**Product:** a bayonet quick connector for coolant hoses, self-sealing. This is the half on the hose; its partner, the pin half, already exists.

**Who needs it and why**
- Builders of liquid-cooled servers and power converters, whose technicians swap modules beside live electronics. A spill or a half-closed lock is costly.

**Volume and cost**
- 5,000 a year.
- Factory cost of 25 euros at most.

**Use**
- Coupled and parted by hand, without tools, with the line let down.
- At most 80 N of push from this half and a quarter turn; the hose must not twist.
- A pull alone or a twist alone must not part it.
- 500 matings. Must shut by itself on parting, even after a year coupled.
- Seals renewable in a workshop.
- Marked red, for the supply line.

**Performance**
- 20 bar working pressure, shut or coupled, without leaks; no yielding at 50 bar.
- 5 l/min with at most 0.35 bar lost in this half.
- Spill from this half under 0.05 cm³ per parting.
- Coolant: 25% propylene glycol, inhibited for aluminium, 5 to 70 °C. Storage to -40 °C.

**Size**
- Within 22 mm across and 60 mm long, as neighbours sit close.
- 25 g at most, as it hangs on light tubing.

**Must fit the pin half**
- Nose 10.9 mm across, with a flat, spring-loaded poppet in a 7 mm bore. The bore's seal land is 2.2 mm long; behind it the bore is wider.
- The poppet is open once pushed 6 mm into the nose, and can go 11 mm.
- Two opposed 3 mm pins, tips 19.5 mm across, centres 12.55 mm behind the nose's face.
- The barrel behind the nose runs in a 16.5 mm bore.

**Must fit the hose**
- Male flared-tube end: M16x1, 74° cone, 8 mm bore.
- Hose nut tightened to 20 N m and secured with 0.8 mm locking wire.

# The design

**What pressure and flow ask for**

The pin half's nose needs a bore of 11 mm, which is 95 mm². The brief asks for no yielding at 50 bar, which pulls on the lock with 475 N. This half's spring adds 47 N when locked, and I design the lock for 600 N, which leaves 78 N for the partner's spring. The shut valve I work out at 60 bar, three times the working pressure.

For flow I set a floor of 20 mm² at every point. There 5 l/min runs at 4.2 m/s, and one velocity head is about 0.09 bar. The limit of 0.35 bar then leaves room for several turns and edges.

**A valve that ends flush**

A plain poppet that shuts 3 mm behind the mouth would leave 95 x 3 = 285 mm³ of coolant in front of it, almost six times the permitted spill. It would also give the pin half's poppet nothing firm to push against.

So the centre stands still and the valve moves round it. A fixed stem ends in a 6.9 mm head. A valve ring slides between this head and the body's 11 mm bore, and shuts on a cone behind the head. Shut, head, ring and body end in one plane. Coupling, the nose pushes the ring back while the stem holds the other poppet open.

The seals must change over in the right order. The mouth O-ring's centreline lies 1.25 mm behind the face, and the O-ring on the stem's head lies at 2.35 mm. The nose is therefore under its seal before the ring leaves the stem's.

**How far the ring travels**

Locked, the ring is 7 mm back. The full edge of the stem's head then stands 3.5 mm inside the nose, 1.3 mm past the 2.2 mm seal land, and coolant passes round it. At full push the ring's skirt meets the web behind it after 10.25 mm. Both lie within the partner poppet's 6 to 11 mm.

The spring is 1.2 mm stainless wire, 10.6 mm across, with 7.5 active coils: 2.9 N/mm. Fitted at 23.4 mm from a free length of 32.5 mm, it gives 26 N shut, then 47 N locked and 56 N at full push. Its shortest length is 13.15 mm against 11.4 mm solid. I estimate 12 to 18 N of running seal drag, so the preload is about one and a half times the worst of it. A stiffer spring would shut more surely, but would use up the 80 N of push.

**Carrying the stem in the flow**

The stem needs a support that coolant can pass. A separate spider would need its own seat and fastening. I leave a 5 mm web in the adapter instead, and drill it.

The ports must lie between the stem's 4.2 mm shoulder and the 8 mm tail bore, so none can exceed 1.9 mm. Six of those give 17 mm², too little. Eight of 1.8 mm on a 6.1 mm circle give 20.4 mm² and leave 0.5 mm between neighbours.

The stem screws into the web with M3. At 60 bar, with the valve shut, it carries 570 + 26 = 596 N. Its 2.3 mm thread relief has 4.2 mm², so the stress is 143 MPa, against about 240 MPa at yield.

**A lock that needs two motions**

A slot that merely ends after the twist could work back under vibration. Each slot here ends in a pocket 3 mm deep, running back toward the mouth. The springs hold the pins in the pockets, whose flanks block rotation. To part the halves, the user pushes in first, then twists 66 degrees.

The slots are in a sleeve that turns freely, so the hose stays still. In a 1.5 mm wall, two 3 mm pins bear on 9 mm²: 67 MPa at 600 N.

A snap ring could hold the sleeve, but it adds a part, a groove and an assembly step. I turn a rib inside the sleeve and trap it between the body's shoulder and the adapter's spigot. The rib is 1.5 mm wide in a 1.7 mm gap, so it turns with 0.2 mm of end play. It bears on 35 mm² of shoulder, 17 MPa at 600 N.

**Body, adapter and hose end**

The sleeve can only go on from behind, so the body is separate. It screws into the adapter with M14x1 and seats on its end face, with an O-ring ahead of the thread. Its thinnest tube, 12.6 mm over 11 mm, has 30 mm² and sees 20 MPa under the pull. Screws rather than a crimp let a workshop renew all the seals: four notches in the body take a castle key through the sleeve's mouth, and the stem takes a 2 mm hex key.

The adapter has an 18 mm hex with a 1.6 mm wire hole across one corner. Its neck has a 1.5 mm wall; even if it takes the nut's full 20 N m, shear is 60 MPa.

**Material and making, at 5,000 a year**

The mass limit rules out stainless steel and brass: the same shapes would weigh about 60 g. The five machined pieces are 6061-T6, anodised for wear, with the sleeve dyed red. But for the stainless spring, one alloy also avoids clamping unlike metals together in the coolant.

All five are turned from bar. Die casting would need tools, and every thread and seal bore would still have to be turned. That does not suit 25 euros at this volume.
- **Adapter:** hex bar, so the flats need no milling; ports and wire hole are drilled.
- **Body:** fitting diameters in one chucking, then the notches are milled. The bore is polished after anodising.
- **Sleeve:** bored from both ends because of the rib. Each slot's ramp is one arc, milled from one direction in a single pass. This saves cost, but the loaded flank leans by up to 10 degrees.
- **Stem and valve ring:** turned; the stem's socket is broached.

The spring is coiled, ground and pressed solid once. The four O-rings are bought, all EPDM with a 1 mm cord: 5.2, 9, 10.5 and 12.5 mm bore.

**Order of assembly**

1. Drop the spring into the adapter and set the valve ring, with its O-ring, on it.
2. Screw the stem, with its O-ring, through the ring into the web at 0.2 N m. This preloads the spring.
3. Fit the body's two O-rings and slide the sleeve on from behind.
4. Pass both over the valve ring and screw the body in at 4 N m. Both threads get removable locker.

**Check against the brief**

- **Size:** met, 20 mm across (limit 22) and 50.7 mm long (limit 60).
- **Mass:** met, 21 g (limit 25).
- **Pressure without leaks:** to be tested, shut and coupled.
- **No yielding at 50 bar:** to be tested. The stem's thread relief sees only 143 MPa even at 60 bar, but the bending round the sleeve's slots is not worked out here, and must be before release.
- **Flow loss:** to be tested; I expect about 0.2 bar.
- **Spill:** to be tested. The recesses inside the mouth seal hold about 0.02 cm³, and the stem's socket is the largest of them.
- **Push:** to be tested; 56 N of spring and up to 18 N of drag make 74 N, so the spring may come out at most 6 N too strong.
- **Twist:** met, 66 degrees of the 90 allowed, with the hose still.
- **Two motions to part:** met by the pockets.
- **Half-closed lock:** to be tested. The springs should throw back a pin let go on the ramp, but its last part slopes only about 13 degrees round the wall; if pins stick there, the ramp must end steeper.
- **500 matings, and shutting after a year coupled:** to be tested. The outer O-ring may stick; the push that frees the pins should also free it.
- **Temperature:** to be tested, above all sealing after cold storage. The coolant freezes near -10 °C, so I have to ask the buyer whether the half is stored drained.
- **Coolant:** EPDM and anodised 6061 suit glycol inhibited for aluminium.
- **Renewable seals and red marking:** met by the screwed joints and the dyed sleeve.
- **Pin half:** met; the 10.9 mm nose enters an 11 mm bore, the barrel behind it a 16.5 mm bore, and the 3 mm pins run in 3.5 mm slots.
- **Hose end:** met, M16x1 with a 74° cone and an 8 mm bore.
- **Cost:** not costed; quotes for 5,000 a year have to be set against the 25 euros. Bar stock, the trapped rib, the single-pass ramps and one O-ring cord serve it.

Two limits remain. The valve is not pressure balanced, so each bar left in the line adds about 9 N to the push. And aluminium does not belong in a loop with bare copper and no inhibitor.

design.py (build123d, millimetres) builds the pieces and their assembly, and ends with product, the parts list, where each made piece names the folder of its shop programs. Its other words: bodies: what moves as one, the first standing still; joins: how the copies of a body hold; joints: a tree, each at 0 in the pose drawn; stops: copies that meet at the end of a range; springs: their two ends; order: each copy with the way it comes from, and how far; show: about six seconds of the product at work; part_of: the larger machine; yearly: how many are made in a year; spec: the ratings, loads, sizes and flows of such a product; tools: tool points with their payload.

FILE: design.py
"""Bayonet self-sealing coolant coupling, sleeve half, size 5. Each piece's z runs from the mouth toward the tail.

It holds 20 bar, shut or coupled. Like others of its kind it is not pressure balanced: it is coupled and parted
with the line let down, against 70 N of its own spring and seals; each bar left in the line adds 9 N.
"""
from math import asin, cos, pi, radians, sin, tan

from build123d import *


EDGE = 0.2  # broken edges
LEAD, LEAD_L = 0.25, 0.6  # lead-in for an O-ring, a side and along
CORD, GLAND, STATIC_GLAND, GLAND_W = 1, 0.8, 0.75, 1.3  # O-ring cord, squeezed 20% where it slides and 25% at rest
PLAY = 0.1  # of the valve's fits; the anodising takes half

# Sleeve, from its mouth
SLEEVE_D, SLEEVE_BORE, SLEEVE_L, SLEEVE_END_D = 19.5, 16.5, 27, 18.8
SLEEVE_EDGE, SLEEVE_GAP = 0.3, 0.2
WAIST_D, WAIST_FROM, WAIST_RAMP, WAIST_BLEND = 18.3, 14.8, 0.8, 1
KNURL_D, KNURL_FROM, KNURL_TO, KNURL_DEPTH = 19.6, 19, 24.5, 0.25
KNURL_TEETH, KNURL_HELIX, KNURL_VEE = 46, 30, 120  # DIN 82 RGE 1.2; the V is measured along the axis
SLOTS, SLOT_W, SLOT_FLARE = 2, 3.5, 1
PIN_D = 3  # the pins of the other half
SLOT_DEPTH, TWIST, POCKET = 11.7, 66, 3  # the pin goes in and round, then drops back
RAMP_INDEX, RAMP_ARC = 15, 74  # each ramp is one arc, cut from one direction; its loaded flank leans up to 10 degrees
RIB_D, RIB_W, RIB_PLAY = 14.7, 1.5, 0.05  # the rib runs between barrel and spigot, and takes the pull

# Adapter, from the front of its hex
HEX_AF, HEX_D, HEX_L, HEX_CHAMFER = 18, 20, 6, 30
WIRE_HOLE_D, WIRE_HOLE_R, WIRE_HOLE_AT = 1.6, 8.7, 3.5
COLLAR_D, COLLAR_TO, NECK_D, NECK_TO, NECK_BLEND = 15.4, 7, 14, 11.2, 0.4
TAIL_THREAD, PITCH, THREAD_TO = 16, 1, 18.3  # M16x1 with a 74 degree cone: flared tube end of the HB 4-3 type; nut at 15 to 20 N m
PILOT_D, TIP_D, TIP_AT, CONE, TAIL_BORE = 14.4, 8.8, 23.5, 37, 8
SPIGOT_L, SEAL_BORE, SEAL_L = 6, 14.2, 3.7
SEAL_MOUTH_D, SEAL_MOUTH_L = 14.9, 0.7  # wider than the joint O-ring
JOINT_THREAD, JOINT_MINOR, JOINT_CHAMFER, RELIEF_W = 14, 13, 0.6, 1.5  # M14x1; its four turns are stronger than the tube
BODY_SEAT = 4.5
WEB_AT, WEB_T = 15, 5  # the web carries stem and spring, and backs the flare
PORTS, PORT_D, PORT_PCD = 8, 1.8, 6.1  # 20 mm2 together, all inside the tail bore and the spring's end coil
REGISTER_D, REGISTER_L, REGISTER_EDGE = 3.2, 1.2, 0.15  # reamed; centres the stem

# Body, from the valve face
FACE_AT = -13.2  # the valve face, from the front of the hex
BARREL_D, BARREL_L, BARREL_EDGE, BORE = SLEEVE_BORE - 0.15, 5.5, 0.1, 11
NOTCHES, NOTCH_W, NOTCH_L, NOTCH_FLOOR, NOTCH_R = 4, 3, 3, 7.1, 0.8  # for a castle key through the sleeve's mouth
MOUTH_EDGE, MOUTH_SEAL_AT = 0.3, 0.6
JOINT_SEAL_AT, JOINT_LAND, JOINT_RELIEF_D = 8.1, 0.9, 12.6  # a full land parts the seal's groove from the thread's relief

# Valve ring, from the valve face
STROKE = 10.25  # with the pins at the bottom of the slots; locked, the stem's head stands clear of the seal land in the other half's nose
RING_L, RING_BORE, THROAT = 4.8, 7, 6.2  # the throat leaves 23 mm2 round the rod
FRONT_D, FRONT_L = 10.7, 1.8  # squeezes the mouth O-ring by only 10%, for little drag; the other half's nose is 10.9
SKIRT_D = 7.9  # keeps the spring off the seal bore, and ends the stroke on the web
OUTER_SEAL_AT = 2.7

# Stem, from the valve face
HEAD_L, HEAD_EDGE, SEAT_ANGLE, ROD_D = 3.5, 0.4, 30, 3
INNER_SEAL_AT = 1.7  # its O-ring is stretched on, and seals until the other half's nose is under the mouth O-ring
SOCKET_AF, SOCKET_L, SOCKET_HOLE_D, SOCKET_HOLE_L = 2.05, 2, 2.1, 2.4  # for a 2 mm hex key: an ISO 4762 socket once it is anodised
SHOULDER_D, SHOULDER_L, SHOULDER_RAMP = 4.2, 0.8, 1.5
STEM_PILOT_D, STEM_PILOT_L = REGISTER_D - 0.08, 0.8
STEM_THREAD, STEM_PITCH, STEM_RELIEF_D, STEM_RELIEF_W = 3, 0.5, 2.3, 0.7  # M3

# Valve spring, ground and preset, 2.9 N/mm: 26 N shut against about 15 N of running seal drag, 56 N at full stroke.
# Locked it gives 47 N, and only the outer O-ring can stick; the push that unlocks the pins frees it
SPRING_D, SPRING_WIRE, SPRING_COILS, SPRING_FREE = 10.6, 1.2, 7.5, 32.5

# Sizes that follow
KNURL_ROOT, KNURL_LEAD = KNURL_D - 2 * KNURL_DEPTH, pi * KNURL_D / tan(radians(KNURL_HELIX))
KNURL_RUN_OUT = KNURL_FROM - WAIST_RAMP
WALL_R, RAMP_R, PIN_SEAT = (SLEEVE_D + SLEEVE_BORE) / 4, SLOT_DEPTH - SLOT_FLARE, SLOT_DEPTH - POCKET
ENTRY = -WALL_R * sin(radians(RAMP_INDEX))  # across, in the ramp's plane
RAMP_END = (ENTRY + RAMP_R * (1 - cos(radians(RAMP_ARC))), SLOT_FLARE + RAMP_R * sin(radians(RAMP_ARC)))
CROSSING = (WALL_R * sin(asin(RAMP_END[0] / WALL_R) - radians(TWIST - RAMP_INDEX)), RAMP_END[1])  # the ramp's end, in the pocket's plane
MOUTH_AT = -SLEEVE_GAP - SLEEVE_L
RIB_AT = FACE_AT + BARREL_L + RIB_PLAY - MOUTH_AT
BODY_L, WEB_TO = BODY_SEAT - FACE_AT, WEB_AT + WEB_T
STEM_SHOULDER, STEM_TIP = WEB_AT - FACE_AT, (STEM_THREAD - STEM_RELIEF_D) / 2
STEM_RELIEF_AT, STEM_L = STEM_SHOULDER + STEM_PILOT_L, STEM_SHOULDER + WEB_T + STEM_TIP
SPRING_L, SKIRT_TO = STEM_SHOULDER - RING_L, STEM_SHOULDER - STROKE
RING_D, HEAD_D, JOINT_PILOT_D = BORE - PLAY, RING_BORE - PLAY, SEAL_BORE - PLAY
MOUTH_SEAL_D, INNER_SEAL_D, OUTER_SEAL_D = RING_D + 2 * GLAND, RING_BORE - 2 * GLAND, BORE - 2 * GLAND
JOINT_SEAL_D, JOINT_RELIEF_AT = SEAL_BORE - 2 * STATIC_GLAND, JOINT_SEAL_AT + RELIEF_W + JOINT_LAND
HEX_BEVEL = (HEX_D - HEX_AF) / 2 * tan(radians(HEX_CHAMFER))
CONE_FROM = TIP_AT - (PILOT_D - TIP_D) / 2 / tan(radians(CONE))


def on_seat(d):
    """A point of the cone behind the stem's head, on which the valve ring shuts."""
    return d, HEAD_L + (HEAD_D - d) / 2 * tan(radians(SEAT_ANGLE))


# Turned outlines as (diameter, z) or (diameter, z, blend radius), each from the mouth toward the tail
SLEEVE_OUTSIDE = [
    (SLEEVE_D - 2 * SLEEVE_EDGE, 0), (SLEEVE_D, SLEEVE_EDGE),
    (SLEEVE_D, WAIST_FROM, WAIST_BLEND), (WAIST_D, WAIST_FROM + WAIST_RAMP, WAIST_BLEND),
    (WAIST_D, KNURL_FROM - WAIST_RAMP, WAIST_BLEND), (KNURL_D, KNURL_FROM), (KNURL_D, KNURL_TO),
    (SLEEVE_END_D, SLEEVE_L - EDGE), (SLEEVE_END_D - 2 * EDGE, SLEEVE_L)]
SLEEVE_FRONT_BORE = [(SLEEVE_BORE + 2 * SLEEVE_EDGE, 0), (SLEEVE_BORE, SLEEVE_EDGE), (SLEEVE_BORE, RIB_AT), (RIB_D, RIB_AT)]
SLEEVE_REAR_BORE = [
    (RIB_D, RIB_AT + RIB_W), (SLEEVE_BORE, RIB_AT + RIB_W), (SLEEVE_BORE, SLEEVE_L - EDGE), (SLEEVE_BORE + 2 * EDGE, SLEEVE_L)]
ADAPTER_FRONT = [
    (BARREL_D - 2 * EDGE, -SPIGOT_L), (BARREL_D, EDGE - SPIGOT_L), (BARREL_D, 0),
    (HEX_AF, 0), (HEX_D, HEX_BEVEL)]
ADAPTER_TAIL = [
    (HEX_D, HEX_L - HEX_BEVEL), (HEX_AF, HEX_L),
    (COLLAR_D, HEX_L), (COLLAR_D, COLLAR_TO - EDGE), (COLLAR_D - 2 * EDGE, COLLAR_TO), (NECK_D, COLLAR_TO, NECK_BLEND),
    (NECK_D, NECK_TO), (TAIL_THREAD, NECK_TO + (TAIL_THREAD - NECK_D) / 2),
    (TAIL_THREAD, THREAD_TO - (TAIL_THREAD - PILOT_D) / 2), (PILOT_D, THREAD_TO),
    (PILOT_D, CONE_FROM), (TIP_D, TIP_AT)]
ADAPTER_BORE = [
    (SEAL_MOUTH_D, -SPIGOT_L), (SEAL_BORE, SEAL_MOUTH_L - SPIGOT_L), (SEAL_BORE, SEAL_L - SPIGOT_L),
    (JOINT_THREAD, SEAL_L - SPIGOT_L + (SEAL_BORE - JOINT_THREAD) / 2), (JOINT_THREAD, BODY_SEAT),
    (BORE + 2 * LEAD, BODY_SEAT), (BORE, BODY_SEAT + LEAD_L), (BORE, WEB_AT)]
ADAPTER_WEB = [
    (REGISTER_D + 2 * REGISTER_EDGE, WEB_AT), (REGISTER_D, WEB_AT + REGISTER_EDGE), (REGISTER_D, WEB_AT + REGISTER_L),
    (STEM_THREAD, WEB_AT + REGISTER_L), (STEM_THREAD, WEB_TO), (TAIL_BORE, WEB_TO), (TAIL_BORE, TIP_AT)]
BODY_OUTSIDE = [
    (BARREL_D - 2 * EDGE, 0), (BARREL_D, EDGE), (BARREL_D, BARREL_L - BARREL_EDGE), (BARREL_D - 2 * BARREL_EDGE, BARREL_L),
    (JOINT_PILOT_D, BARREL_L), (JOINT_PILOT_D, JOINT_RELIEF_AT), (JOINT_THREAD, JOINT_RELIEF_AT + RELIEF_W),
    (JOINT_THREAD, BODY_L - JOINT_CHAMFER), (JOINT_THREAD - 2 * JOINT_CHAMFER, BODY_L)]
BODY_INSIDE = [(BORE + 2 * MOUTH_EDGE, 0), (BORE, MOUTH_EDGE), (BORE, BODY_L - LEAD_L), (BORE + 2 * LEAD, BODY_L)]
RING_FRONT = [(FRONT_D - 2 * LEAD, 0), (FRONT_D, LEAD_L), (FRONT_D, FRONT_L), (RING_D, FRONT_L + EDGE)]
RING_REAR = [
    (RING_D, RING_L - (RING_D - SPRING_D) / 2), (SPRING_D, RING_L),
    (SKIRT_D, RING_L), (SKIRT_D, SKIRT_TO - EDGE), (SKIRT_D - 2 * EDGE, SKIRT_TO)]
RING_INSIDE = [(RING_BORE + 2 * LEAD, 0), (RING_BORE, LEAD_L), on_seat(RING_BORE), on_seat(THROAT), (THROAT, SKIRT_TO)]
STEM_HEAD = [(HEAD_D - 2 * HEAD_EDGE, 0), (HEAD_D, HEAD_EDGE), on_seat(HEAD_D), on_seat(ROD_D)]
STEM_FOOT = [
    (ROD_D, STEM_SHOULDER - SHOULDER_L - SHOULDER_RAMP), (SHOULDER_D, STEM_SHOULDER - SHOULDER_L), (SHOULDER_D, STEM_SHOULDER),
    (STEM_PILOT_D, STEM_SHOULDER), (STEM_PILOT_D, STEM_RELIEF_AT), (STEM_THREAD, STEM_RELIEF_AT + STEM_RELIEF_W),
    (STEM_THREAD, STEM_L - STEM_TIP), (STEM_RELIEF_D, STEM_L)]


def section(outside, inside):
    """The half section between two outlines, in the open sketch."""
    Polygon(*[(d / 2, z) for d, z, *_ in outside + inside[::-1]], align=None)
    for d, z, radius in (p for p in outside if len(p) == 3):
        fillet(vertices().sort_by_distance((d / 2, z, 0))[0], radius)


def groove(face_d, floor_d, at, width):
    """A square groove from a face to its floor, cut from the open sketch."""
    with Locations((face_d / 2, at + width / 2)):
        Rectangle(abs(floor_d - face_d), width, mode=Mode.SUBTRACT)


def slot_cutter():
    """One bayonet slot: flared entry and ramp, then the crossing and the locking pocket."""
    with BuildPart() as slot:
        with BuildSketch(Plane.YZ.rotated((0, 0, RAMP_INDEX))):
            with Locations((ENTRY, 0)):
                Rectangle(SLOT_W + 2 * SLOT_FLARE, 2 * SLOT_FLARE)
            with Locations((ENTRY, SLOT_FLARE)), GridLocations(SLOT_W + 2 * SLOT_FLARE, 0, 2, 1):
                Circle(SLOT_FLARE, mode=Mode.SUBTRACT)
            with BuildLine(mode=Mode.PRIVATE):
                ramp = CenterArc((ENTRY + RAMP_R, SLOT_FLARE), RAMP_R, 180, -RAMP_ARC)
            SlotArc(ramp, SLOT_W)
        extrude(amount=SLEEVE_D)
        with BuildSketch(Plane.YZ.rotated((0, 0, TWIST))):
            for end in (CROSSING, (0, PIN_SEAT)):
                SlotCenterPoint((Vector(end) + Vector(0, SLOT_DEPTH)) / 2, end, SLOT_W)
        extrude(amount=SLEEVE_D)
    return slot.part


def knurl_groove(hand):
    """One V groove of the diamond knurl; `hand` is 1 or -1."""
    length, high = KNURL_TO - KNURL_RUN_OUT, 1.4 * KNURL_DEPTH
    half = high * tan(radians(KNURL_VEE / 2)) * tan(radians(KNURL_HELIX))
    with BuildSketch(Plane.XY.offset(KNURL_RUN_OUT)) as vee:
        Polygon((KNURL_ROOT / 2, 0), (KNURL_ROOT / 2 + high, -half), (KNURL_ROOT / 2 + high, half), align=None)
    return Solid.extrude_linear_with_rotation(vee.sketch.face(), (0, 0, KNURL_RUN_OUT), (0, 0, length), hand * 360 * length / KNURL_LEAD)


def make_sleeve():
    slot = slot_cutter()
    with BuildPart() as sleeve:
        with BuildSketch(Plane.XZ):
            section(SLEEVE_OUTSIDE, SLEEVE_FRONT_BORE + SLEEVE_REAR_BORE)
        revolve(axis=Axis.Z)
        with PolarLocations(0, SLOTS):
            add(slot, mode=Mode.SUBTRACT)
        for hand in (1, -1):
            with PolarLocations(0, KNURL_TEETH):
                add(knurl_groove(hand), mode=Mode.SUBTRACT)
    return sleeve.part


def make_adapter():
    with BuildPart() as adapter:
        with BuildSketch(Plane.XZ):
            section(ADAPTER_FRONT + ADAPTER_TAIL, ADAPTER_BORE + ADAPTER_WEB)
            groove(JOINT_THREAD, SEAL_BORE, BODY_SEAT - RELIEF_W, RELIEF_W)
        revolve(axis=Axis.Z)
        with BuildSketch():
            RegularPolygon(HEX_AF / 2, 6, major_radius=False)
        extrude(amount=TIP_AT, both=True, mode=Mode.INTERSECT)
        with BuildSketch(Plane.XZ):  # locking wire hole across one corner
            with Locations((WIRE_HOLE_R, WIRE_HOLE_AT)):
                Circle(WIRE_HOLE_D / 2)
        extrude(amount=HEX_AF, both=True, mode=Mode.SUBTRACT)
        with BuildSketch(Plane.XY.offset(WEB_AT)), PolarLocations(PORT_PCD / 2, PORTS):
            Circle(PORT_D / 2)
        extrude(amount=WEB_T, mode=Mode.SUBTRACT)
    return adapter.part


def make_body():
    with BuildPart() as body:
        with BuildSketch(Plane.XZ):
            section(BODY_OUTSIDE, BODY_INSIDE)
            groove(BORE, MOUTH_SEAL_D, MOUTH_SEAL_AT, GLAND_W)
            groove(JOINT_PILOT_D, JOINT_SEAL_D, JOINT_SEAL_AT, RELIEF_W)
            groove(JOINT_PILOT_D, JOINT_RELIEF_D, JOINT_RELIEF_AT, RELIEF_W)
        revolve(axis=Axis.Z)
        with BuildSketch(), PolarLocations(NOTCH_FLOOR + NOTCH_W / 2, NOTCHES):
            RectangleRounded(NOTCH_W, NOTCH_W, NOTCH_R)
        extrude(amount=NOTCH_L, mode=Mode.SUBTRACT)
    return body.part


def make_valve_ring():
    with BuildPart() as ring:
        with BuildSketch(Plane.XZ):
            section(RING_FRONT + RING_REAR, RING_INSIDE)
            groove(RING_D, OUTER_SEAL_D, OUTER_SEAL_AT, GLAND_W)
        revolve(axis=Axis.Z)
    return ring.part


def make_stem():
    with BuildPart() as stem:
        with BuildSketch(Plane.XZ):
            section(STEM_HEAD + STEM_FOOT, [(SOCKET_HOLE_D, 0), (SOCKET_HOLE_D, SOCKET_HOLE_L), (0, SOCKET_HOLE_L), (0, STEM_L)])
            groove(HEAD_D, INNER_SEAL_D, INNER_SEAL_AT, GLAND_W)
            groove(STEM_PILOT_D, STEM_RELIEF_D, STEM_RELIEF_AT, STEM_RELIEF_W)
        revolve(axis=Axis.Z)
        with BuildSketch():
            RegularPolygon(SOCKET_AF / 2, 6, major_radius=False)
        extrude(amount=SOCKET_L, mode=Mode.SUBTRACT)
    return stem.part


def make_valve_spring():
    with BuildPart() as spring:
        with BuildSketch():
            Circle(SPRING_D / 2)
            Circle(SPRING_D / 2 - SPRING_WIRE, mode=Mode.SUBTRACT)
        extrude(amount=SPRING_L)
    return spring.part


def make_o_ring(inner_d, outer_d):
    """As fitted: its cord lies midway between the two diameters that squeeze it."""
    with BuildPart() as ring:
        Torus((inner_d + outer_d) / 4, CORD / 2)
    return ring.part


O_RINGS = {"Inner O-ring": 5.2, "Outer O-ring": 9, "Mouth O-ring": 10.5, "Joint O-ring": 12.5}  # bores

HEIGHT, HEX_ROLL, SLEEVE_ROLL = KNURL_D / 2, 78, 23


def place(x, roll=HEX_ROLL):
    return Plane((x, 0, HEIGHT), x_dir=(0, 0, 1), z_dir=(1, 0, 0)).location * Rot(0, 0, roll)


def on_axis(x):
    return [x, 0, HEIGHT]


def thread(male, d, pitch, start, end):
    return {"male": male, "d": d, "pitch": pitch, "from": [0, 0, start], "to": [0, 0, end]}


if __name__ == "__main__":
    assembly = Compound(children=[
        place(0) * make_adapter(),  # Adapter-1
        place(FACE_AT) * make_body(),  # Body-1
        place(MOUTH_AT, SLEEVE_ROLL) * make_sleeve(),  # Sleeve-1
        place(FACE_AT) * make_stem(),  # Stem-1
        place(FACE_AT) * make_valve_ring(),  # Valve ring-1
        place(FACE_AT + RING_L) * make_valve_spring(),  # Valve spring-1
        place(FACE_AT + INNER_SEAL_AT + GLAND_W / 2) * make_o_ring(INNER_SEAL_D, RING_BORE),  # Inner O-ring-1
        place(FACE_AT + OUTER_SEAL_AT + GLAND_W / 2) * make_o_ring(OUTER_SEAL_D, BORE),  # Outer O-ring-1
        place(FACE_AT + MOUTH_SEAL_AT + GLAND_W / 2) * make_o_ring(FRONT_D, MOUTH_SEAL_D),  # Mouth O-ring-1
        place(FACE_AT + JOINT_SEAL_AT + RELIEF_W / 2) * make_o_ring(JOINT_SEAL_D, SEAL_BORE),  # Joint O-ring-1
    ])

# One alloy for all that the coolant wets, but the spring; the coolant is inhibited for aluminium.
ALUMINIUM, SPRING_STEEL, BLACK = "aluminium 6061-T6", "stainless spring steel 301", "#2e302d anodised aluminium"
FRONT, REAR = [-1, 0, 0], [1, 0, 0]
LOCKED, BAR = STROKE - POCKET - (SLOT_W - PIN_D) / 2, 20  # the stroke with the pins in their pockets; working pressure

product = {
    "name": "Bayonet self-sealing coolant coupling, sleeve half, size 5",
    "yearly": 5000,
    "part_of": "liquid cooling loop",
    "pieces": {
        "Adapter": {"folder": "adapter", "material": ALUMINIUM, "finish": BLACK, "threads": [
            thread(True, TAIL_THREAD, PITCH, NECK_TO, THREAD_TO),
            thread(False, JOINT_THREAD, PITCH, SEAL_L - SPIGOT_L, BODY_SEAT - RELIEF_W),
            thread(False, STEM_THREAD, STEM_PITCH, WEB_AT + REGISTER_L, WEB_TO)]},
        "Body": {"folder": "body", "material": ALUMINIUM, "finish": BLACK, "threads": [
            thread(True, JOINT_THREAD, PITCH, JOINT_RELIEF_AT + RELIEF_W, BODY_L)]},
        "Sleeve": {"folder": "sleeve", "material": ALUMINIUM, "finish": "#cb4059 anodised aluminium"},
        "Stem": {"folder": "stem", "material": ALUMINIUM, "finish": BLACK, "threads": [
            thread(True, STEM_THREAD, STEM_PITCH, STEM_RELIEF_AT + STEM_RELIEF_W, STEM_L)]},
        "Valve ring": {"folder": "valve_ring", "material": ALUMINIUM, "finish": BLACK},
        "Valve spring": {"folder": "valve_spring", "material": SPRING_STEEL, "finish": "stainless steel"},
        # EPDM, the compound for water and glycol, with silicone grease; fluorosilicone for oils
        **{name: {"bought": f"ORING {bore}x{CORD}", "material": "rubber EPDM", "finish": "black rubber"} for name, bore in O_RINGS.items()},
    },
    "bodies": {"frame": ["Adapter-1"], "sleeve": ["Sleeve-1"], "ring": ["Valve ring-1", "Outer O-ring-1"]},
    "joins": [["Body-1", "Adapter-1", "glue"], ["Stem-1", "Adapter-1", "glue"]],  # screwed, with a removable thread locker
    "joints": [
        {"name": "twist", "type": "hinge", "on": "frame", "moves": "sleeve", "at": on_axis(MOUTH_AT + RIB_AT), "axis": REAR},
        {"name": "valve", "type": "slide", "on": "frame", "moves": "ring", "at": on_axis(FACE_AT), "axis": REAR, "range": [0, STROKE]}],
    "stops": [
        {"joint": "valve", "at": 0, "between": ["Valve ring-1", "Stem-1"]},
        {"joint": "valve", "at": STROKE, "between": ["Valve ring-1", "Adapter-1"]}],
    "springs": [{"copy": "Valve spring-1", "from": ["ring", on_axis(FACE_AT + RING_L)], "to": ["frame", on_axis(WEB_AT)]}],

    "order": [
        {"put": ["Adapter-1"]},
        {"put": ["Valve spring-1"], "from": FRONT, "travel": 24},
        {"group": "valve ring", "steps": [
            {"put": ["Valve ring-1"]},
            {"put": ["Outer O-ring-1"], "from": FRONT, "travel": 6}]},
        {"put": ["@valve ring"], "from": FRONT, "travel": 15},
        {"group": "stem", "steps": [
            {"put": ["Stem-1"]},
            {"put": ["Inner O-ring-1"], "from": FRONT, "travel": 5}]},
        {"put": ["@stem"], "from": FRONT, "travel": 36},  # screwed in by its socket at 0.2 N m, it preloads the spring
        {"group": "front", "steps": [
            {"put": ["Body-1"]},
            {"put": ["Mouth O-ring-1"], "from": FRONT, "travel": 5},
            {"put": ["Joint O-ring-1"], "from": REAR, "travel": 11},  # over a thimble on the thread
            {"put": ["Sleeve-1"], "from": REAR, "travel": 34}]},
        {"put": ["@front"], "from": FRONT, "travel": 20}],  # screwed in by its notches at 4 N m; the same key opens it for new seals
    "show": [
        {"move": {"valve": 2}, "seconds": 0.6},
        {"move": {"twist": -TWIST, "valve": STROKE}, "seconds": 1.5},
        {"move": {"valve": LOCKED}, "seconds": 0.5},
        {"move": {"valve": LOCKED}, "seconds": 0.8},
        {"move": {"valve": STROKE}, "seconds": 0.6},
        {"move": {"twist": 0, "valve": 2}, "seconds": 1.5},
        {"move": {"valve": 0}, "seconds": 0.5}],
    "spec": {
        "size": [TIP_AT - MOUTH_AT, HEX_D, None],
        "grams": 21,
        "mates": [["Adapter-1", f"M{TAIL_THREAD}x{PITCH}"]],
        "swap": {"pull": REAR, "grip": "Sleeve-1", "release": "twist", "tools": False},  # line let down; pushed in first, to lift the pins from their pockets
        "loop": {"of": "PG25", "lpm": 5.9, "bar": BAR},  # the most for a 5 mm bore, at a loss of about 0.25 bar
        "flows": [{"of": "water glycol PG25", "bar": BAR, "in": on_axis(TIP_AT - 1), "out": on_axis(FACE_AT - 0.3),
                   "open": {"valve": LOCKED}, "shut": {"valve": 0}, "bore": 5}],  # the bore of equal area: the way is eight ports and a ring gap
        "loads": [{"in": "Adapter-1", "bar": BAR}, {"in": "Body-1", "bar": BAR},
                  {"on": "Sleeve-1", "newtons": 600, "way": FRONT}],  # the pull at three times the working pressure
    },
}
